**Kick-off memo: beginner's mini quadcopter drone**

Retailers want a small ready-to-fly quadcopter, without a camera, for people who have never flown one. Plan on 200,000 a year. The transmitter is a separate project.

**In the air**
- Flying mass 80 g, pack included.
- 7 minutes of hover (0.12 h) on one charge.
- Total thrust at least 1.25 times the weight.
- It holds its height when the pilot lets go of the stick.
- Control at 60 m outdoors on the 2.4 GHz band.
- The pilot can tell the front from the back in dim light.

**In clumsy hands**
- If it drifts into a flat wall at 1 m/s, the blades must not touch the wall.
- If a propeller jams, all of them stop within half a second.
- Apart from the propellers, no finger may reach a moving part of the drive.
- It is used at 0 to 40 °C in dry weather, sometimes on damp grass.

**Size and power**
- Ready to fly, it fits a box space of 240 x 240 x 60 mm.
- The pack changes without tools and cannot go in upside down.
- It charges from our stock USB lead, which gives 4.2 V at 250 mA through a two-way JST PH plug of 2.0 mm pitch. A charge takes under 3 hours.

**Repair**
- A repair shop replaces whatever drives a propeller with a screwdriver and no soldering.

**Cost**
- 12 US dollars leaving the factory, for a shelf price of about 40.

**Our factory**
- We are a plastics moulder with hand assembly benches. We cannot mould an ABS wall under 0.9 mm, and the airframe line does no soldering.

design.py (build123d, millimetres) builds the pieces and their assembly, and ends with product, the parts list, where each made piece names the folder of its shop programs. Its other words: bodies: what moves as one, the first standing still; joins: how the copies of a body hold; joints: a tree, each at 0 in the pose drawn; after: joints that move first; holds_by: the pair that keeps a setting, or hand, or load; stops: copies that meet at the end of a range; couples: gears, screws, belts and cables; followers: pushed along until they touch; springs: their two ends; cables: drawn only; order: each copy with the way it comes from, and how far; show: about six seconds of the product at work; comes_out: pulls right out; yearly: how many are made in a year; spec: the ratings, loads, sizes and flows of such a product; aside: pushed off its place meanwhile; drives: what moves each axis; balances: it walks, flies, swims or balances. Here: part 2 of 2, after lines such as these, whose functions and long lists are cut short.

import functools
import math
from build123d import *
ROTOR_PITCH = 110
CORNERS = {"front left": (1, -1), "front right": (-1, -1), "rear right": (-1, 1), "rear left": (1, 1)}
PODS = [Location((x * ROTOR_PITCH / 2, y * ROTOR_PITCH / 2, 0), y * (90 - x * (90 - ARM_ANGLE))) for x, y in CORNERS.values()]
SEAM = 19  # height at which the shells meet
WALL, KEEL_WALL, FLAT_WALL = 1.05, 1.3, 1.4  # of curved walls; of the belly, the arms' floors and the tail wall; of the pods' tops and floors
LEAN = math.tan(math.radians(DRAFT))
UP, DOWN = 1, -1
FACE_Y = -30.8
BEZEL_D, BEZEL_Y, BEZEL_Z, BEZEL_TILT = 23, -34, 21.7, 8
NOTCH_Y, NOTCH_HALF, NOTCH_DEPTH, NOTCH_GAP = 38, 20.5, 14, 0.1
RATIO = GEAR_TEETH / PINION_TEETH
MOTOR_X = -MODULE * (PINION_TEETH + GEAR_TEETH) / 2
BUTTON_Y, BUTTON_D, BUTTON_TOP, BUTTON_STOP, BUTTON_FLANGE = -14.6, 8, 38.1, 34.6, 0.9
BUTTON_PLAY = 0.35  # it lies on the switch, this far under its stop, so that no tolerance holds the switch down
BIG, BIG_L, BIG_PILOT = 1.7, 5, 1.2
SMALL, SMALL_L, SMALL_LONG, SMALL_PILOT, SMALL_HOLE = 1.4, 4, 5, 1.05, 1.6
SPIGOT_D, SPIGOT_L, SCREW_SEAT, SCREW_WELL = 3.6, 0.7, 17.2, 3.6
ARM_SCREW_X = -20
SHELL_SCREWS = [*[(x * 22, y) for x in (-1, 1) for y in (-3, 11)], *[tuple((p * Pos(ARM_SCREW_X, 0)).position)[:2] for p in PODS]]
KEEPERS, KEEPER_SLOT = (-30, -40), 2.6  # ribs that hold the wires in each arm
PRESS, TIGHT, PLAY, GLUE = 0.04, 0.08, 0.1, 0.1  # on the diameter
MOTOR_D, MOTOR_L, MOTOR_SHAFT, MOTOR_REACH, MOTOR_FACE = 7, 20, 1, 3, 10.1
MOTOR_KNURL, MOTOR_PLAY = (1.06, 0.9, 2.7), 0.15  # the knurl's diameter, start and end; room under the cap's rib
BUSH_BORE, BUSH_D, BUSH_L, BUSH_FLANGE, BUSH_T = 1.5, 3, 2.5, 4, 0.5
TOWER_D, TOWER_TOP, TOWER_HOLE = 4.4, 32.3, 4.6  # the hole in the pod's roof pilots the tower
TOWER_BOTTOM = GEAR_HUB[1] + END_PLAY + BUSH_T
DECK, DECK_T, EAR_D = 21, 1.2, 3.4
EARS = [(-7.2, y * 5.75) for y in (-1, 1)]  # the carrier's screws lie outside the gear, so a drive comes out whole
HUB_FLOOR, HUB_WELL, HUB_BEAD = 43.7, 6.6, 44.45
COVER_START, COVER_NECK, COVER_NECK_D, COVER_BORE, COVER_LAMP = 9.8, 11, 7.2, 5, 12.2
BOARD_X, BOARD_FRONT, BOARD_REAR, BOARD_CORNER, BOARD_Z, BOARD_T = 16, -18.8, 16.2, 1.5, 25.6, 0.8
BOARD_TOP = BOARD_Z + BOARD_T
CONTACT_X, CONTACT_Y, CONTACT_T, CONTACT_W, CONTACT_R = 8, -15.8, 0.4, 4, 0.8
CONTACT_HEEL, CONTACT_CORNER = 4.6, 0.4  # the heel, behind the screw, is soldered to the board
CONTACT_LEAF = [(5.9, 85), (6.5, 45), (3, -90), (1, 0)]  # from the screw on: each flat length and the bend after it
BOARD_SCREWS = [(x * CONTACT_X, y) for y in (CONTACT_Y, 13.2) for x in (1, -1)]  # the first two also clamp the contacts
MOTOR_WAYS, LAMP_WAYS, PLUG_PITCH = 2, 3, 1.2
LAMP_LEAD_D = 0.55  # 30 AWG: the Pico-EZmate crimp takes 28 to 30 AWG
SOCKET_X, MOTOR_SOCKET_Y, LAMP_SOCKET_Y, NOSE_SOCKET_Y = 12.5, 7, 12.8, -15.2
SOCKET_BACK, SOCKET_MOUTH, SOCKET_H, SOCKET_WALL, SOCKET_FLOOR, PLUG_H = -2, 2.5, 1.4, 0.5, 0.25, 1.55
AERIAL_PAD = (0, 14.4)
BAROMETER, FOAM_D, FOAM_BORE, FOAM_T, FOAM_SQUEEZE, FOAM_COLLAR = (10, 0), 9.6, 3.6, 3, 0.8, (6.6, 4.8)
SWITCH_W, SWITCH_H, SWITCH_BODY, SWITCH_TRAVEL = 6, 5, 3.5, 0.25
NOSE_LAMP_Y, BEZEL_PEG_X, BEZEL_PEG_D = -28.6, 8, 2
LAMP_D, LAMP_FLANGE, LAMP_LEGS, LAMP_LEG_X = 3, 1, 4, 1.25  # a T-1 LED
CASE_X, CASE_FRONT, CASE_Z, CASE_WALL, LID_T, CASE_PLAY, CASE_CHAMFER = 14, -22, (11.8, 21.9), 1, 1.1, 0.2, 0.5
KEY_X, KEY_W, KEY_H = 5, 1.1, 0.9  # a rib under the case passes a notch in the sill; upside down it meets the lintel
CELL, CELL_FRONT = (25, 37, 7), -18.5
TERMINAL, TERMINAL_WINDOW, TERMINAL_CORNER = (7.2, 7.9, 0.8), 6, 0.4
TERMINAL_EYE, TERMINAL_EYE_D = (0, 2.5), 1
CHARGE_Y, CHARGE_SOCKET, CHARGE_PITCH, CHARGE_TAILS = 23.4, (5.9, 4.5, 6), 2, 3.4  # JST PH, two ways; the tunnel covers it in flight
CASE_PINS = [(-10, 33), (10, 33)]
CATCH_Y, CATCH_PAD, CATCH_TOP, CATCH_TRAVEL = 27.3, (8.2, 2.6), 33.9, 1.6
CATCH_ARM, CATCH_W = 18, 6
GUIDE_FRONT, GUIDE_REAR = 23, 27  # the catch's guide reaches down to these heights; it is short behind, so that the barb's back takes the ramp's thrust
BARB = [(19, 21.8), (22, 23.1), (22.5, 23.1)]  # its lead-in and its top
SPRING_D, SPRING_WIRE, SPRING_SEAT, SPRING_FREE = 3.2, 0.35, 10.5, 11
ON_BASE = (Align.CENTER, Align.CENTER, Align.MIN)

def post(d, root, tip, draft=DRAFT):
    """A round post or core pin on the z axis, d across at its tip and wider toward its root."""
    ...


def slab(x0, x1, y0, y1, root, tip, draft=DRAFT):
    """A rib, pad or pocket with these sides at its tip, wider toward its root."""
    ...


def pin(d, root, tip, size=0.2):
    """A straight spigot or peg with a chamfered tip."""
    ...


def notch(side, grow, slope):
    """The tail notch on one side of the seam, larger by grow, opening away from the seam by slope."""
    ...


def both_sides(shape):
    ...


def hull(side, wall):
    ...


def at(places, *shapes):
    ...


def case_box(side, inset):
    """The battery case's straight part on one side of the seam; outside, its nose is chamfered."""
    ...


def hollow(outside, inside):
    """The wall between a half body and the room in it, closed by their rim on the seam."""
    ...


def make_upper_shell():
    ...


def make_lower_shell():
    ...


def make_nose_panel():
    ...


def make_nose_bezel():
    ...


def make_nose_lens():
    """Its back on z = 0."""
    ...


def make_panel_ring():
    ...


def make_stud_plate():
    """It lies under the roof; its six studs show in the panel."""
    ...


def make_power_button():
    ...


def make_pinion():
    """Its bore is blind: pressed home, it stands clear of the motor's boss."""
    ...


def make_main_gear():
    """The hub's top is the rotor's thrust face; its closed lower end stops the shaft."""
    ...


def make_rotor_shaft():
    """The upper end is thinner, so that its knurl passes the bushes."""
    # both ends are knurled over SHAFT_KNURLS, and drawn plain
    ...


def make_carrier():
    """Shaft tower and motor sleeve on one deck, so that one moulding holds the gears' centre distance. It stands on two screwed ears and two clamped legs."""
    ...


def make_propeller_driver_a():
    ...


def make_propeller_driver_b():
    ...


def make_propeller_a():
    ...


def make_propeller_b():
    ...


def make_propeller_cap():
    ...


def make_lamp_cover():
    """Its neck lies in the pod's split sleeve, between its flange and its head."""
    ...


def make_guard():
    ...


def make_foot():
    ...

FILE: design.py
# ---------------------------------------------------------------- battery
@functools.cache
def case_form(side, wall):
    head = hull(side, wall) & notch(side, -NOTCH_GAP - wall, -0.6 * LEAN)
    key = [slab(KEY_X - KEY_W / 2, KEY_X + KEY_W / 2, CASE_FRONT + 1, 26, CASE_Z[0] + 0.5, CASE_Z[0] - KEY_H)] if side == DOWN and not wall else []
    return head.fuse(case_box(side, CASE_WALL * wall / WALL), *key).clean()


def catch_column(grow, bottom, top):
    w, t = CATCH_PAD
    with BuildPart() as column:
        for z in (bottom, top):
            with BuildSketch(Plane.XY.offset(z)):
                spread = 2 * (grow + (CATCH_TOP - z) * 0.55 * LEAN)
                with Locations((0, CATCH_Y)):
                    RectangleRounded(w + spread, t + spread, 0.9 + spread / 2)
        loft(ruled=True)
    return column.part


@functools.cache
def case_features(side):
    """Ribs and bosses in the room; pins past the seam; cuts from inside; cuts from outside."""
    wall_y, width, thick = CASE_FRONT + CASE_WALL, TERMINAL[0], TERMINAL[2]
    if side == UP:
        guide = slab(-5.4, 5.4, NOTCH_Y - NOTCH_DEPTH + 0.6, CATCH_Y + 2.5, 34, GUIDE_FRONT, 0.6) - slab(-6, 6, CATCH_Y, CATCH_Y + 3, SEAM, GUIDE_REAR, 0.6)
        inside = [*at(CASE_PINS, post(2.6, 32, SEAM)), guide, slab(-1.6, 1.6, wall_y - 0.5, wall_y + 1, CASE_Z[1], SEAM, 0)]
        proud = [*at(CASE_PINS, pin(1.4, SEAM + 0.5, SEAM - 1.6)), slab(-1.6, 1.6, wall_y + 0.05, wall_y + 1, SEAM + 0.5, SEAM - 1.2, 0)]
        barb_hole = slab(-CATCH_W / 2 - 0.2, CATCH_W / 2 + 0.2, BARB[0][0] - 0.2, BARB[-1][0] + 0.15, SEAM + 1, CASE_Z[1] + 0.5, 0)
        return inside, proud, [catch_column(0.15, SEAM, CATCH_TOP), barb_hole], []
    # Each terminal drops into two L-shaped ribs behind its window.
    edge, back, top = width / 2 + 0.15, wall_y + thick + 0.1, SEAM - 1.5
    ribs = [slab(*sorted((CONTACT_X + s * a, CONTACT_X + s * (edge + t))), y, back + 1, CASE_Z[0], top, 0.6)
            for s, t in ((-1, 0.9), (1, 1.5)) for a, y in ((edge, wall_y - 0.5), (CONTACT_W / 2 + 0.4, back))]
    # The charging socket lies on a rib, between two cheeks, and is backed by two posts either side of its tails.
    w, h, depth = CHARGE_SOCKET
    y0, y1, x0, bed = CHARGE_Y - (w + GLUE) / 2, CHARGE_Y + (w + GLUE) / 2, CASE_X - depth, SEAM - h - GLUE
    cradle = [slab(x0 - 1, CASE_X - 0.5, *ys, 8, top, 0.6) for ys in ((y0 - 0.95, y0 - 0.05), (y1 + 0.05, y1 + 0.95))]
    cradle += [slab(x0 - 1, x0 - 0.05, *ys, 8, top, 0.6) for ys in ((y0 - 0.5, y0 + 1.2), (y1 - 1.2, y1 + 0.5))]
    cradle += [slab(x0 - 0.5, CASE_X - 0.5, CHARGE_Y - 0.6, CHARGE_Y + 0.6, 8, bed, 0.6)]
    inside = [*at(CASE_PINS, post(3.3, 8, SEAM)), *[s for rib in ribs for s in both_sides(rib)], *cradle, Pos(0, CATCH_Y) * post(SPRING_D + 2.2, 7, CATCH_ARM - CATCH_TRAVEL, 0.6),
              slab(-5.5, 5.5, CELL_FRONT + CELL[1] + 0.5, CELL_FRONT + CELL[1] + 1.4, CASE_Z[0], CATCH_ARM - CATCH_TRAVEL - 0.5)]
    windows = both_sides(slab(CONTACT_X - TERMINAL_WINDOW / 2, CONTACT_X + TERMINAL_WINDOW / 2, CASE_FRONT - 1, wall_y + 0.2, SEAM + 1, CASE_Z[0] + CASE_WALL + 0.5))
    windows += [slab(CASE_X - CASE_WALL - 0.3, CASE_X + 1, y0, y1, SEAM + 1, bed, 0.6)]
    return inside, [], [*at(CASE_PINS, post(1.4 + PLAY, SEAM + 1, SEAM - 4, 0)), Pos(0, CATCH_Y) * post(SPRING_D + 0.3, SEAM, SPRING_SEAT, 0.6), *windows], []


@functools.cache
def case_room(side):
    return case_form(side, WALL).cut(*case_features(side)[0])


def case_half(side):
    _, proud, from_inside, _ = case_features(side)
    with BuildPart() as half:
        add(hollow(case_form(side, 0), case_room(side)))
        if proud:
            add(proud)
        add(from_inside, mode=Mode.SUBTRACT)
    return half.part


def make_battery_lid():
    return case_half(UP)


def make_battery_tray():
    return case_half(DOWN)


def make_battery_catch():
    under_lid = CASE_Z[1] - LID_T
    with BuildPart() as part:
        add(catch_column(0, CATCH_ARM, CATCH_TOP))
        fillet(part.faces().sort_by(Axis.Z)[-1].edges(), 0.45)
        with BuildSketch(Plane.YZ):
            Polygon((CATCH_Y, CATCH_ARM), (CATCH_Y, under_lid), (BARB[-1][0], under_lid), *BARB[::-1], (BARB[0][0], CATCH_ARM), align=None)
        extrude(amount=CATCH_W / 2, both=True)
        add(Pos(0, CATCH_Y) * post(2.2, CATCH_ARM + 0.5, CATCH_ARM - 1.5, 5))  # centres the spring
    return part.part


def make_catch_spring():
    # eight active coils, drawn as the tube that they fill
    with BuildPart() as part:
        Cylinder(SPRING_D / 2, CATCH_ARM - SPRING_SEAT, align=ON_BASE)
        Cylinder(SPRING_D / 2 - SPRING_WIRE, CATCH_ARM - SPRING_SEAT, align=ON_BASE, mode=Mode.SUBTRACT)
    return part.part


def make_battery_terminal():
    with BuildPart() as part:
        with BuildSketch():
            RectangleRounded(*TERMINAL[:2], TERMINAL_CORNER)
            with Locations(TERMINAL_EYE):  # takes the cell's lead
                Circle(TERMINAL_EYE_D / 2, mode=Mode.SUBTRACT)
        extrude(amount=TERMINAL[2])
    return part.part


def make_battery_contact():
    """Its foot lies on z = 0 with the screw at the origin; the leaf runs toward +y and hangs down. It is drawn as it sits once the catch's 0.3 of play is taken up,
    0.9 back from its free place: 2 N at 2.2 N/mm."""
    with BuildPart() as part:
        with BuildSketch() as foot:
            Rectangle(CONTACT_W, CONTACT_HEEL, align=(Align.CENTER, Align.MAX))
            fillet(foot.vertices().group_by(Axis.Y)[0], CONTACT_CORNER)
        extrude(amount=CONTACT_T)
        with BuildSketch(Plane.YZ):
            with BuildLine():
                spot, way = Vector(0, 0), Vector(1, 0)
                for length, bend in CONTACT_LEAF:
                    out = way.rotate(Axis.Z, 90) * CONTACT_T
                    Line(spot, spot + way * length)
                    Line(spot + out, spot + out + way * length)
                    spot += way * length
                    if bend:
                        JernArc(spot + out, way, CONTACT_R + CONTACT_T * (bend > 0), -bend)
                        spot, way = JernArc(spot, way, CONTACT_R + CONTACT_T * (bend < 0), -bend) @ 1, way.rotate(Axis.Z, -bend)
                Line(spot, spot + out)
                Line((0, 0), (0, CONTACT_T))
            make_face()
        extrude(amount=CONTACT_W / 2, both=True)
        add(post(SMALL_HOLE, 0, CONTACT_T, 0), mode=Mode.SUBTRACT)
    return part.part


# ---------------------------------------------------------------- board
def make_flight_board():
    with BuildPart() as part:
        with BuildSketch():
            with Locations((0, (BOARD_FRONT + BOARD_REAR) / 2)):
                RectangleRounded(2 * BOARD_X, BOARD_REAR - BOARD_FRONT, BOARD_CORNER)
            with Locations(*BOARD_SCREWS):
                Circle(SMALL_HOLE / 2, mode=Mode.SUBTRACT)
        extrude(amount=BOARD_T)
    return part.part


def make_barometer_foam():
    with BuildPart() as part:
        with BuildSketch():
            Circle(FOAM_D / 2)
            Circle(FOAM_BORE / 2, mode=Mode.SUBTRACT)
        extrude(amount=FOAM_T)
    return part.part


# ---------------------------------------------------------------- bought
def make_motor_can():
    """Its front face on z = 0, the shaft toward +z."""
    with BuildPart() as can:
        add(post(MOTOR_D, -MOTOR_L, 0, 0))
        fillet(can.edges().group_by(Axis.Z)[-1], 0.4)
        add(post(2.5, 0, 0.4, 0))
        add([post(MOTOR_D - 1, -MOTOR_L, 0.4 - MOTOR_L, 0), post(MOTOR_SHAFT + 0.06, 2 - MOTOR_L, 0.4, 0)], mode=Mode.SUBTRACT)
    return can.part


def make_motor_shaft():
    with BuildPart() as shaft:
        add(post(MOTOR_SHAFT, 3 - MOTOR_L, MOTOR_REACH, 0))
        chamfer(shaft.edges().group_by(Axis.Z)[-1], 0.1)
        with PolarLocations(0, 8):
            add(slab(MOTOR_SHAFT / 4, MOTOR_KNURL[0] / 2, -0.04, 0.04, *MOTOR_KNURL[1:], 0))
    return shaft.part


def make_bush():
    """The underside of its flange on z = 0."""
    with BuildPart() as bush:
        add([post(BUSH_D, BUSH_T - BUSH_L, 0, 0), post(BUSH_FLANGE, 0, BUSH_T, 0)])
        chamfer(bush.faces().sort_by(Axis.Z)[0].edges(), 0.15)
        add(post(BUSH_BORE, -BUSH_L, BUSH_T, 0), mode=Mode.SUBTRACT)
    return bush.part


def tapping_screw(d, length, head_d, head_h):
    with BuildPart() as screw:
        with BuildSketch(Plane.XZ):
            Polygon((0, -length), (0.15, -length), (d / 2, 0.8 * d - length), (d / 2, 0), (head_d / 2, 0), (head_d / 2, 0.58 * head_h), (0.35 * head_d, head_h), (0, head_h), align=None)
        revolve(axis=Axis.Z)
        with BuildSketch(Plane.XY.offset(head_h)):
            Rectangle(d, 0.25 * d)
            Rectangle(0.25 * d, d)
        extrude(amount=-0.6 * head_h, mode=Mode.SUBTRACT)
    return screw.part


def make_shell_screw():
    return tapping_screw(BIG, BIG_L, 3.2, 1.4)


def make_small_screw():
    return tapping_screw(SMALL, SMALL_L, 2.7, 1.15)


def make_long_screw():
    return tapping_screw(SMALL, SMALL_LONG, 2.7, 1.15)


def lead_plug(ways, grow=0):
    """A Pico-EZmate plug, as it lies in its socket. Its leads leave by the narrow end, toward +y, which keys it."""
    half = (ways * PLUG_PITCH + 0.8 + grow) / 2
    with BuildPart() as plug:
        add(slab(-half, half, SOCKET_BACK + SOCKET_WALL, SOCKET_MOUTH - SOCKET_WALL, SOCKET_FLOOR, PLUG_H, 0))
        add(slab(0.4 - half, half - 0.4, 0, SOCKET_MOUTH, SOCKET_FLOOR, PLUG_H, 0))
    return plug.part


def lead_socket(ways):
    """A Pico-EZmate socket, soldered on z = 0; its plug is pressed in from +z."""
    half = (ways * PLUG_PITCH + 0.8) / 2 + SOCKET_WALL
    with BuildPart() as socket:
        add(slab(-half, half, SOCKET_BACK, SOCKET_MOUTH, 0, SOCKET_H, 0))
        add(lead_plug(ways, -PRESS), mode=Mode.SUBTRACT)
    return socket.part


def make_motor_plug():
    return lead_plug(MOTOR_WAYS)


def make_motor_socket():
    return lead_socket(MOTOR_WAYS)


def make_lamp_plug():
    return lead_plug(LAMP_WAYS)


def make_lamp_socket():
    return lead_socket(LAMP_WAYS)


def make_charging_socket():
    """JST B2B-PH-K, for the PHR-2 plug of a 4.2 V charging lead. Its back on z = 0, its tails toward -z."""
    w, h, depth = CHARGE_SOCKET
    with BuildPart() as socket:
        Box(w, h, depth, align=ON_BASE)
        add([slab(0.5 - w / 2, w / 2 - 0.5, 0.5 - h / 2, h / 2 - 0.5, 1.5, depth, 0), slab(-0.5, 0.5, -h, 0, 1.5, depth, 0)], mode=Mode.SUBTRACT)  # mouth and keyway
        with GridLocations(CHARGE_PITCH, 1, 2, 1):
            add(slab(-0.25, 0.25, -0.25, 0.25, -CHARGE_TAILS, depth - 0.7, 0))
    return socket.part


def make_lamp():
    with BuildPart() as lamp:
        add(post(LAMP_D, 0, 5.15, 0))
        fillet(lamp.edges().group_by(Axis.Z)[-1], 1.4)
        add([post(3.8, 0, LAMP_FLANGE, 0), *[slab(x - 0.25, x + 0.25, -0.25, 0.25, -LAMP_LEGS, 0, 0) for x in (-LAMP_LEG_X, LAMP_LEG_X)]])
    return lamp.part


def make_cell():
    """Lying on z = 0, its protection board at y = 0."""
    with BuildPart() as cell:
        add(slab(-CELL[0] / 2, CELL[0] / 2, 4, CELL[1], 0, CELL[2], 0))
        fillet(cell.edges().filter_by(Axis.Y), 1.8)
        add(slab(1 - CELL[0] / 2, CELL[0] / 2 - 1, 0, 4, 1, CELL[2] - 1, 0))
    return cell.part


def make_switch_body():
    with BuildPart() as body:
        Box(SWITCH_W, SWITCH_W, SWITCH_BODY, align=ON_BASE)
        with GridLocations(7.5, 4.5, 2, 2):
            Box(1.5, 0.7, 0.3, align=ON_BASE)
        add(post(3.7, SWITCH_BODY, SWITCH_BODY - 0.8 - SWITCH_TRAVEL, 0), mode=Mode.SUBTRACT)
    return body.part


def make_switch_plunger():
    with BuildPart() as plunger:
        add(post(3.5, SWITCH_BODY - 0.8, SWITCH_H, 0))
        chamfer(plunger.faces().sort_by(Axis.Z)[-1].edges(), 0.15)
    return plunger.part


# ---------------------------------------------------------------- places
PROPELLER_ANGLE = 36  # from the x axis
MOTOR = Location((MOTOR_X, 0, MOTOR_FACE), (180, 0, 0))
BUSHES = [Pos(0, 0, TOWER_TOP), Location((0, 0, TOWER_BOTTOM), (180, 0, 0))]
POD_LAMP = Location((COVER_LAMP - LAMP_FLANGE, 0, SEAM), (0, 90, 90))
NOSE_LAMP = Location((0, NOSE_LAMP_Y + LAMP_FLANGE, BEZEL_Z), (90, 0, 0))
ROTORS = [Location((x * ROTOR_PITCH / 2, y * ROTOR_PITCH / 2, 0), -x * y * PROPELLER_ANGLE) for x, y in CORNERS.values()]
CARRIER_SCREWS = [p * Location((*ear, DECK), (180, 0, 0)) for p in PODS for ear in EARS]
MOTOR_SOCKETS, LAMP_SOCKETS = ([Location((x * SOCKET_X, y * along, BOARD_Z), -90 * x) * Rot(0, 180, 0) for x, y in CORNERS.values()] for along in (MOTOR_SOCKET_Y, LAMP_SOCKET_Y))
LAMP_SOCKETS += [Location((0, NOSE_SOCKET_Y, BOARD_Z), (180, 0, 0))]
CHARGE = Plane((CASE_X - CHARGE_SOCKET[2], CHARGE_Y, SEAM - (CHARGE_SOCKET[1] + GLUE) / 2), x_dir=(0, -1, 0), z_dir=(1, 0, 0)).location
SWITCH = Pos(0, BUTTON_Y, BOARD_TOP)
CASE_FLOOR = CASE_Z[0] + CASE_WALL


def screw_up(x, y, z):
    return Location((x, y, z), (180, 0, 0))


if __name__ == "__main__":
    carrier, bush, can, motor_shaft, pinion, gear = make_carrier(), make_bush(), make_motor_can(), make_motor_shaft(), make_pinion(), make_main_gear()
    shaft, driver_a, driver_b, cap = make_rotor_shaft(), make_propeller_driver_a(), make_propeller_driver_b(), make_propeller_cap()
    propeller_a, propeller_b = make_propeller_a(), make_propeller_b()
    cover, lamp, guard, foot = make_lamp_cover(), make_lamp(), make_guard(), make_foot()
    contact, terminal, shell_screw, small_screw = make_battery_contact(), make_battery_terminal(), make_shell_screw(), make_small_screw()
    long_screw, motor_plug, lamp_plug, motor_header, lamp_header = make_long_screw(), make_motor_plug(), make_lamp_plug(), make_motor_socket(), make_lamp_socket()
    assembly = Compound(children=[
        Location() * make_upper_shell(),  # Upper shell-1
        Location() * make_lower_shell(),  # Lower shell-1
        Location() * make_nose_panel(),  # Nose panel-1
        Location() * make_nose_bezel(),  # Nose bezel-1
        Location((0, FACE_Y, BEZEL_Z), (90, 0, 0)) * make_nose_lens(),  # Nose lens-1
        Location() * make_panel_ring(),  # Panel ring-1
        Location() * make_stud_plate(),  # Stud plate-1
        Pos(0, BUTTON_Y) * make_power_button(),  # Power button-1
        Pos(0, 0, BOARD_Z) * make_flight_board(),  # Flight board-1
        Pos(*BAROMETER, BOARD_TOP) * make_barometer_foam(),  # Barometer foam-1
        SWITCH * make_switch_body(),  # Switch body-1
        SWITCH * make_switch_plunger(),  # Switch plunger-1
        *[Location((x, y, BOARD_TOP), 180) * contact for x, y in BOARD_SCREWS[:2]],  # Battery contact
        *[place * motor_header for place in MOTOR_SOCKETS],  # Motor socket
        *[place * motor_plug for place in MOTOR_SOCKETS],  # Motor plug
        *[place * lamp_header for place in LAMP_SOCKETS],  # Lamp socket
        *[place * lamp_plug for place in LAMP_SOCKETS],  # Lamp plug
        *[p * carrier for p in PODS],  # Drive carrier
        *[p * b * bush for p in PODS for b in BUSHES],  # Bush
        *[p * MOTOR * can for p in PODS],  # Motor can
        *[p * MOTOR * motor_shaft for p in PODS],  # Motor shaft
        *[p * Pos(MOTOR_X, 0) * pinion for p in PODS],  # Pinion
        *[p * gear for p in PODS],  # Main gear
        *[p * shaft for p in PODS],  # Rotor shaft
        *[r * driver_a for r in ROTORS[0::2]],  # Propeller driver A
        *[r * driver_b for r in ROTORS[1::2]],  # Propeller driver B
        *[r * propeller_a for r in ROTORS[0::2]],  # Propeller A
        *[r * propeller_b for r in ROTORS[1::2]],  # Propeller B
        *[r * cap for r in ROTORS],  # Propeller cap
        *[p * cover for p in PODS],  # Lamp cover
        *[place * lamp for place in (*[p * POD_LAMP for p in PODS], NOSE_LAMP)],  # Lamp
        *[p * guard for p in PODS],  # Guard
        *[p * foot for p in PODS],  # Foot
        Location() * make_battery_lid(),  # Battery lid-1
        Location() * make_battery_tray(),  # Battery tray-1
        Pos(0, CELL_FRONT, CASE_FLOOR) * make_cell(),  # Cell-1
        *[Location((x * CONTACT_X, CASE_FRONT + CASE_WALL + TERMINAL[2], CASE_FLOOR + TERMINAL[1] / 2), (90, 0, 0)) * terminal for x in (1, -1)],  # Battery terminal
        CHARGE * make_charging_socket(),  # Charging socket-1
        Location() * make_battery_catch(),  # Battery catch-1
        Pos(0, CATCH_Y, SPRING_SEAT) * make_catch_spring(),  # Catch spring-1
        *[screw_up(x, y, SCREW_SEAT) * shell_screw for x, y in SHELL_SCREWS],  # Shell screw
        *[r * Pos(0, 0, HUB_FLOOR) * small_screw for r in ROTORS],  # Propeller screw
        *[place * long_screw for place in CARRIER_SCREWS],  # Carrier screw
        *[screw_up(x, y, BOARD_Z) * long_screw for x, y in BOARD_SCREWS],  # Board screw
    ])


# ---------------------------------------------------------------- wiring
def spot(place, *xyz):
    return [round(v, 2) for v in (place * Pos(*xyz)).position]


def way(place, *xyz):
    return [round(v, 3) for v in (place * Pos(*xyz)).position - place.position]


def wire(d, colour, points, body="frame"):
    return {"d": d, "finish": f"{colour} plastic", "through": [[body, list(p), list(w)] for p, w in points]}


def plug_end(socket, ways, number):
    """Where the lead of this way enters its plug, and its heading."""
    return spot(socket, ((ways + 1) / 2 - number) * PLUG_PITCH, SOCKET_MOUTH, (SOCKET_FLOOR + PLUG_H) / 2), way(socket, 0, -1, 0)


def arm_wires(k):
    """One arm's leads: the motor's pair on one side of the screw boss, the lamp's pair on the other. Way 1 of each plug is plus."""
    (x, y), p = list(CORNERS.values())[k], PODS[k]
    near = -x * y  # the side of the arm that faces the board's middle
    ends = [(*plug_end(sockets[k], ways, number), colour) for sockets, ways, colours in (
        (MOTOR_SOCKETS, MOTOR_WAYS, ("red", "blue") if x * y < 0 else ("white", "black")), (LAMP_SOCKETS, LAMP_WAYS, ("red", "black"))) for number, colour in enumerate(colours, 1)]
    wires = []
    for n, (end, heading, colour) in enumerate(sorted(ends, key=lambda e: abs(e[0][1]))):
        upper, lane = 1 - n % 2, near * (1 if n < 2 else -1)
        z = 21.2 + 0.8 * upper
        if n < 2:
            v, top = lane * (0.5 + upper), MOTOR_FACE + MOTOR_L
            local = [((MOTOR_X + 0.6, v, top - 0.4), (-0.6, 0, 0.8)), ((MOTOR_X - 1.9, v, top + 0.55), (-1, 0, 0)), ((MOTOR_X - 3.95 + 0.28 * upper, v, top - 0.2), (-0.4, 0, -1)),
                     ((MOTOR_X - 4.8, v * 1.1, 26), (-0.25, 0, -1)), ((ARM_SCREW_X + 3, lane * 2.3, z + 0.5), (-1, lane * 0.3, -0.4))]
            hull_way = [((x * (19.2 - 0.9 * n), y * 12.2, 23.4), (-x * 0.2, -y, 0.15)), ((x * (17.9 - 0.5 * n), y * (7.7 + 0.9 * n), 24.3), (-x * 0.65, -y * 0.75, 0.15))]
        else:
            v, low = lane * LAMP_LEG_X * (2 * upper - 1), SEAM - 1.4 + 0.7 * upper
            local = [((COVER_LAMP - LAMP_FLANGE - LAMP_LEGS, v, SEAM), (-1, 0, -0.3)), ((3.6, v / 2 + lane * 2, low), (-1, lane * 0.6, -0.1)),
                     ((-2, lane * 3.6, low), (-1, lane * 0.2, 0)), ((MOTOR_X, lane * 5.1, low + 0.3), (-1, 0, 0.15)),
                     ((MOTOR_X - 5, lane * 3.5, z - 1), (-1, -lane * 0.3, 0.3))]
            hull_way = [((x * (19.2 - 0.5 * n), y * (11.2 + 1.5 * n), 24.2), (-x * 0.6, -y * 0.8, 0.2))]
        local += [((ARM_SCREW_X, lane * 2.65, z), (-1, 0, 0)), *[((u, lane * 0.5, z), (-1, 0, 0)) for u in KEEPERS]]
        wires.append(wire(0.7 if n < 2 else LAMP_LEAD_D, colour, [*[(spot(p, *a), way(p, *b)) for a, b in local], *hull_way, (end, heading)]))
    return wires

def body_wires(number, colour):
    """The plus side (1) or the minus side (2): nose lamp to its plug, cell to terminal, charging socket to the cell's protection board."""
    x, (end, heading) = 3 - 2 * number, plug_end(LAMP_SOCKETS[-1], LAMP_WAYS, number)
    nose = [((x * LAMP_LEG_X, NOSE_LAMP_Y + LAMP_FLANGE + 1.5, BEZEL_Z + 0.25), (0, 0.7, 1)), ((end[0], CASE_FRONT, end[2]), (0, 1, 0)), (end, heading)]
    cell = [((x * CONTACT_X, CELL_FRONT, CASE_FLOOR + 5.4), (0, -1, 0.4)), ((x * CONTACT_X, CASE_FRONT + CASE_WALL + TERMINAL[2], CASE_FLOOR + TERMINAL[1] / 2 + TERMINAL_EYE[1]), (0, -1, 0.4))]
    lane, z = CELL[0] / 2 - 0.35 + 0.4 * x, CASE_FLOOR + CELL[2] + 0.15 - 0.3 * x  # along the cell's rounded edge
    charge = [(spot(CHARGE, x * CHARGE_PITCH / 2, -0.25, 1.4 - CHARGE_TAILS - 0.4 * number), (0, -0.3, 1)), ((8.4, CELL_FRONT + CELL[1] + 1.4, z), (0.8, -0.6, 0)),
              ((lane, 14, z), (0, -1, 0)), ((lane, CELL_FRONT + 6, z), (0, -1, 0)), ((lane - 1.6, CELL_FRONT + 2, CASE_FLOOR + CELL[2] - 1), (-0.5, -0.6, -0.6))]
    return [wire(LAMP_LEAD_D, colour, nose), wire(1.2, colour, cell, "battery"), wire(0.6, colour, charge, "battery")]


AERIAL = [((*AERIAL_PAD, BOARD_TOP), (0, 0, 1)), ((2.5, 17.8, 28.4), (0.8, 0.6, 0)), ((12, 19, 27), (1, 0.1, -0.15)), ((26.3, 23.4, 23.6), (0.7, 0.7, -0.1))]  # a quarter wave at 2.4 GHz

# ---------------------------------------------------------------- product
MOTOR_NAME = "coreless motor 7 x 20, knurled shaft 1 x 3, 3.7 V, 52000 rpm, 0.75 ohm"
SWITCH_NAME = "tactile switch 6 x 6 x 5, surface mount, 1.6 N"
MOTOR_TORQUE, MOTOR_STALL, MOTOR_RPM, MESH_EFFICIENCY = 0.00088, 0.0032, 36000, 0.9  # N m at 1.4 A and stalled; top speed with its propeller
WHITE, RED = "#f7f2f0 plastic", "#d42318 paint"  # the red is a tinted lacquer over vacuum metallising
FOUR = range(1, 5)
TURNS = dict(zip(CORNERS, (-1, 1, -1, 1)))  # 1 is anticlockwise from above
PROPELLERS = ["Propeller A-1", "Propeller B-1", "Propeller A-2", "Propeller B-2"]
DRIVERS = ["Propeller driver A-1", "Propeller driver B-1", "Propeller driver A-2", "Propeller driver B-2"]


def made(name, material, finish, **more):
    return {name: {"folder": name.lower().replace(" ", "_"), "material": material, "finish": finish, **more}}


def copies(name, count=4):
    return [f"{name}-{n}" for n in range(1, count + 1)]


def put(names, direction, travel):
    return {"put": [names] if isinstance(names, str) else names, "from": list(direction), "travel": travel}


SOCKETS, PLUGS = ([*copies(f"Motor {half}"), *copies(f"Lamp {half}", 5)] for half in ("socket", "plug"))
ABOVE, BELOW, AHEAD, BEHIND = (0, 0, 1), (0, 0, -1), (0, -1, 0), (0, 1, 0)

product = {
    "name": "Mini quadcopter drone, 233 mm",
    "yearly": 200000,
    "pieces": {
        **made("Upper shell", "ABS", WHITE), **made("Lower shell", "ABS", WHITE), **made("Nose panel", "ABS", WHITE),
        **made("Nose bezel", "ABS", RED), **made("Nose lens", "PC", "#d9c4c2 plastic"),
        **made("Panel ring", "ABS", RED), **made("Stud plate", "ABS", RED), **made("Power button", "ABS", RED),
        **made("Flight board", "FR4", "green"), **made("Barometer foam", "foam", "black foam"),
        **made("Battery contact", "phosphor bronze", "nickel", flexible=True),
        **made("Drive carrier", "PA6-GF30", "#cfc8c6 plastic"), **made("Pinion", "PA6", "#efe8d8 plastic"), **made("Main gear", "acetal (POM)", "white plastic"),
        **made("Rotor shaft", "stainless steel 420", "stainless steel"), **made("Propeller driver A", "acetal (POM)", "white plastic"), **made("Propeller driver B", "acetal (POM)", "white plastic"),
        **made("Propeller A", "PP", WHITE), **made("Propeller B", "PP", WHITE), **made("Propeller cap", "ABS", "chrome"),
        **made("Lamp cover", "PC", "#f1eeee plastic"), **made("Guard", "PP", WHITE), **made("Foot", "TPE", "black rubber"),
        **made("Battery lid", "ABS", WHITE), **made("Battery tray", "ABS", WHITE), **made("Battery catch", "ABS", RED),
        **made("Battery terminal", "brass C260", "nickel"), **made("Catch spring", "stainless steel 304", "stainless steel"),
        "Motor can": {"bought": MOTOR_NAME, "material": "steel, nickel plated", "finish": "nickel", "grams": 3.31},
        "Motor shaft": {"bought": MOTOR_NAME, "material": "stainless steel", "finish": "steel", "grams": 0.18},
        "Bush": {"bought": "flanged sintered bush 1.5 x 3 x 2.5, flange 4 x 0.5", "material": "sintered bronze, oil-soaked", "finish": "bronze", "grams": 0.1},
        "Cell": {"bought": "lithium polymer pouch cell 702535, 3.7 V, 0.5 Ah, 20 C, with 10 A protection board, whose own thermistor cuts off at 60 C", "material": "cell in aluminium foil", "finish": "aluminium", "grams": 12},
        "Switch body": {"bought": SWITCH_NAME, "material": "pa6", "finish": "black plastic", "grams": 0.25},
        "Switch plunger": {"bought": SWITCH_NAME, "material": "pom", "finish": "grey plastic", "grams": 0.03},
        "Motor socket": {"bought": "Pico-EZmate socket 78171-0002, 2 ways, 1.2 pitch, 2.5 A", "material": "pa66", "finish": "black plastic", "grams": 0.03},
        "Motor plug": {"bought": "Pico-EZmate plug 78172-0002, 2 ways, crimped on the motor's leads", "material": "pa66", "finish": "white plastic", "grams": 0.03},
        "Lamp socket": {"bought": "Pico-EZmate socket 78171-0003, 3 ways, 1.2 pitch", "material": "pa66", "finish": "black plastic", "grams": 0.04},
        "Lamp plug": {"bought": "Pico-EZmate plug 78172-0003, 3 ways, crimped on two leads", "material": "pa66", "finish": "white plastic", "grams": 0.03},
        "Charging socket": {"bought": "JST PH socket B2B-PH-K, 2 ways, 2 A", "material": "pa66", "finish": "white plastic", "grams": 0.13},
        "Lamp": {"bought": "LED 3", "finish": "clear"},
        "Shell screw": {"bought": f"TAPPING {BIG}x{BIG_L}"},
        "Propeller screw": {"bought": f"TAPPING {SMALL}x{SMALL_L}"},
        **{f"{name} screw": {"bought": f"TAPPING {SMALL}x{SMALL_LONG}"} for name in ("Carrier", "Board")},
    },
    "bodies": {
        "frame": ["Upper shell-1", "Lower shell-1"],
        **{f"{c} rotor": [f"Rotor shaft-{n}", f"Main gear-{n}", DRIVERS[n - 1], PROPELLERS[n - 1], f"Propeller screw-{n}", f"Propeller cap-{n}"] for n, c in zip(FOUR, CORNERS)},
        **{f"{c} motor": [f"Motor shaft-{n}", f"Pinion-{n}"] for n, c in zip(FOUR, CORNERS)},
        "button": ["Power button-1"], "plunger": ["Switch plunger-1"],
        "battery": ["Battery tray-1", "Battery lid-1", "Cell-1", *copies("Battery terminal", 2), "Charging socket-1", "Catch spring-1"],
        "catch": ["Battery catch-1"],
    },
    "joins": [
        ["Nose bezel-1", "Nose panel-1", "glue"], ["Lamp-5", "Nose panel-1", "glue"],
        ["Panel ring-1", "Upper shell-1", "glue"], ["Stud plate-1", "Upper shell-1", "glue"],
        *[[part, "Flight board-1", "solder"] for part in ("Switch body-1", *copies("Battery contact", 2), *SOCKETS)],
        *[[plug, socket, "press"] for plug, socket in zip(PLUGS, SOCKETS)],
        ["Barometer foam-1", "Flight board-1", "glue"], ["Charging socket-1", "Battery tray-1", "glue"],
        ["Cell-1", "Battery tray-1", "glue"],  # double-sided tape
        ["Battery lid-1", "Battery tray-1", "weld"],  # ultrasonic; its energy director is not drawn
        # Gear, driver and pinion sit on knurls, the motor on crush ribs. Caps and guards also click over nibs
        *[[a, b, "press"] for n in FOUR for a, b in (
            (f"Bush-{2 * n - 1}", f"Drive carrier-{n}"), (f"Bush-{2 * n}", f"Drive carrier-{n}"), (f"Motor can-{n}", f"Drive carrier-{n}"),
            (f"Pinion-{n}", f"Motor shaft-{n}"), (f"Main gear-{n}", f"Rotor shaft-{n}"), (DRIVERS[n - 1], f"Rotor shaft-{n}"),
            (f"Propeller cap-{n}", PROPELLERS[n - 1]), (f"Guard-{n}", f"Lamp cover-{n}"))],
        *[[f"Lamp-{n}", f"Lamp cover-{n}", "glue"] for n in FOUR], *[[f"Foot-{n}", "Lower shell-1", "snap"] for n in FOUR],
    ],
    "joints": [
        *[{"name": f"{c} rotor", "type": "hinge", "on": "frame", "moves": f"{c} rotor", "at": spot(p, 0, 0, DECK), "axis": ABOVE} for c, p in zip(CORNERS, PODS)],
        *[{"name": f"{c} motor", "type": "hinge", "on": "frame", "moves": f"{c} motor", "at": spot(p, MOTOR_X, 0, MOTOR_FACE), "axis": ABOVE} for c, p in zip(CORNERS, PODS)],
        {"name": "button", "type": "slide", "on": "frame", "moves": "button", "at": [0, BUTTON_Y, BUTTON_STOP], "axis": BELOW, "range": [-BUTTON_PLAY, SWITCH_TRAVEL]},
        {"name": "plunger", "type": "slide", "on": "frame", "moves": "plunger", "at": [0, BUTTON_Y, BOARD_TOP + SWITCH_H], "axis": BELOW, "range": [0, SWITCH_TRAVEL]},
        {"name": "battery", "type": "slide", "on": "frame", "moves": "battery", "at": [0, 0, SEAM], "axis": BEHIND, "range": [0, 52], "comes_out": True,
         "after": {"catch": CATCH_TRAVEL}, "holds_by": ["Battery catch-1", "Upper shell-1"]},
        {"name": "catch", "type": "slide", "on": "battery", "moves": "catch", "at": [0, CATCH_Y, CATCH_TOP], "axis": BELOW, "range": [0, CATCH_TRAVEL]},
    ],
    "stops": [
        {"joint": "button", "at": -BUTTON_PLAY, "between": ["Power button-1", "Upper shell-1"]},
        {"joint": "plunger", "at": SWITCH_TRAVEL, "between": ["Switch plunger-1", "Switch body-1"]},
        {"joint": "battery", "at": 0, "between": ["Battery tray-1", "Lower shell-1"]},
        {"joint": "catch", "at": 0, "between": ["Battery catch-1", "Battery lid-1"]},
        {"joint": "catch", "at": CATCH_TRAVEL, "between": ["Battery catch-1", "Battery tray-1"]},
    ],
    "couples": [{"follows": f"{c} motor", "drive": f"{c} rotor", "ratio": -RATIO, "between": [f"Pinion-{n}", f"Main gear-{n}"]} for n, c in zip(FOUR, CORNERS)],
    "followers": [{"joint": "plunger", "between": ["Switch plunger-1", "Power button-1"], "toward": -1}],
    "springs": [{"copy": "Catch spring-1", "from": ["battery", [0, CATCH_Y, SPRING_SEAT]], "to": ["catch", [0, CATCH_Y, CATCH_ARM]]}],
    # Each propeller is driven by flats, so no torque undoes its screw.
    "drives": [{"joint": f"{c} rotor", "by": [f"Motor can-{n}", f"Motor shaft-{n}"], "rated": round(MOTOR_TORQUE * RATIO * MESH_EFFICIENCY, 4),
                "peak": round(MOTOR_STALL * RATIO * MESH_EFFICIENCY, 4), "speed": round(MOTOR_RPM * 6 / RATIO, -3), "brake": False} for n, c in zip(FOUR, CORNERS)],
    # At 3.6 V the four rotors lift about 130 g at 8,000 rpm; hover takes 6,700 rpm and 3.7 A.
    "balances": True,
    # Rails. VBAT: the cell, 3.7 V, 5.6 A at full throttle, 10 A at most; through its protection board, the terminals and the contacts, which are soldered to J1 and J2.
    #   +3V0: regulator U5 on VBAT, 30 mA, for the controller U1, radio U2, inertial sensor U3 and barometer U4, all on the board.
    #   Charging: 4.2 V, 250 mA, from the USB lead that is sold with it and has the charger in its plug; through the pack's JST PH socket to the protection board.
    # Motors: VBAT, 1.4 A each, switched low by Q1 to Q4 (CSD16327Q3) with flyback diodes D1 to D4; 28 AWG pairs along the arms, plugged into J3 to J6.
    #   Each switch returns through its own 10 milliohm shunt to an analogue input of U1, read while the switch is on.
    #   A jammed rotor draws 4.9 A; over 2.5 A for 0.2 s stops all four motors until the throttle is closed.
    # Lamps: VBAT through a resistor each, 10 mA, switched low by Q5; 30 AWG pairs along the arms, plugged into J8 to J11, and from the nose into J12.
    # Power button: SW1 wakes the controller; in standby the gate resistors hold all motors off.
    # Aerial: 31 mm of wire, soldered to J7 with the board's other parts; its far end is free. There are no brakes or encoders.
    "cables": [*[w for k in range(4) for w in arm_wires(k)], *body_wires(1, "red"), *body_wires(2, "black"), wire(0.6, "white", AERIAL)],
    "order": [
        {"group": "board", "steps": [put("Flight board-1", ABOVE, 5), put(SOCKETS, BELOW, 5), put(["Switch body-1", "Switch plunger-1"], ABOVE, 8),
                                     put(copies("Battery contact", 2), ABOVE, 15), put("Barometer foam-1", ABOVE, 8)]},
        # Each drive is built and run on the bench.
        *[group for n in FOUR for group in (
            {"group": f"motor {n}", "steps": [put([f"Motor can-{n}", f"Motor shaft-{n}"], ABOVE, 5), put(f"Pinion-{n}", BELOW, 8)]},
            {"group": f"gear {n}", "steps": [put(f"Main gear-{n}", ABOVE, 5), put(f"Rotor shaft-{n}", ABOVE, 8)]},
            {"group": f"drive {n}", "steps": [put(f"Drive carrier-{n}", ABOVE, 5), put(f"Bush-{2 * n - 1}", ABOVE, 6), put(f"Bush-{2 * n}", BELOW, 8), put(f"@motor {n}", ABOVE, 30),
                                              put(f"@gear {n}", BELOW, 35), put(DRIVERS[n - 1], ABOVE, 10)]},
            {"group": f"lamp {n}", "steps": [put(f"Lamp cover-{n}", ABOVE, 5), put(f"Lamp-{n}", way(PODS[n - 1], -1, 0, 0), 12)]})],
        {"group": "bezel", "steps": [put("Nose bezel-1", ABOVE, 5), put("Nose lens-1", BEHIND, 10)]},
        {"group": "nose", "steps": [put("Nose panel-1", ABOVE, 5), put("@bezel", AHEAD, 10), put("Lamp-5", BEHIND, 10)]},
        {"group": "aircraft", "steps": [
            put("Upper shell-1", ABOVE, 30), put("Panel ring-1", ABOVE, 8), put("Stud plate-1", BELOW, 25), put("Power button-1", BELOW, 25),
            put("@board", BELOW, 20), put(copies("Board screw"), BELOW, 15),
            *[step for n in FOUR for step in (put(f"@drive {n}", BELOW, 30), put([f"Carrier screw-{2 * n - 1}", f"Carrier screw-{2 * n}"], BELOW, 25), put(f"@lamp {n}", BELOW, 22))],
            put("@nose", BELOW, 30), put(PLUGS, BELOW, 10), put("Lower shell-1", BELOW, 25), put(copies("Shell screw", 8), BELOW, 25), put(copies("Foot"), BELOW, 6),
            *[put(f"Guard-{n}", way(PODS[n - 1], 1, 0, 0), 12) for n in FOUR],
            put(PROPELLERS, ABOVE, 15), put(copies("Propeller screw"), ABOVE, 10), put(copies("Propeller cap"), ABOVE, 6)]},
        put("Battery tray-1", ABOVE, 5), put(copies("Battery terminal", 2), ABOVE, 10), put("Cell-1", ABOVE, 10), put("Charging socket-1", ABOVE, 10),
        put("Catch spring-1", ABOVE, 10), put("Battery catch-1", ABOVE, 6), put("Battery lid-1", ABOVE, 20),
        {**put("@aircraft", AHEAD, 70), "aside": {"Battery catch-1": [0, 0, -CATCH_TRAVEL]}},  # a hand pushes the battery in, and its ramp presses the catch down
    ],
    "show": [
        {"move": {"catch": CATCH_TRAVEL}, "seconds": 0.2}, {"move": {"battery": 30}, "seconds": 0.6}, {"move": {"battery": 0}, "seconds": 0.6}, {"move": {"catch": 0}, "seconds": 0.2},
        {"move": {"button": SWITCH_TRAVEL}, "seconds": 0.3}, {"move": {"button": 0}, "light": True, "seconds": 0.3},
        {"move": {f"{c} rotor": 360 * turn for c, turn in TURNS.items()}, "seconds": 1},
        {"move": {f"{c} rotor": 2880 * turn for c, turn in TURNS.items()}, "seconds": 3.3, "steady": True},
    ],
    "spec": {"size": [233, 238, 50], "grams": 80, "volts": 3.7, "watts": 15, "run_hours": 0.12},
}
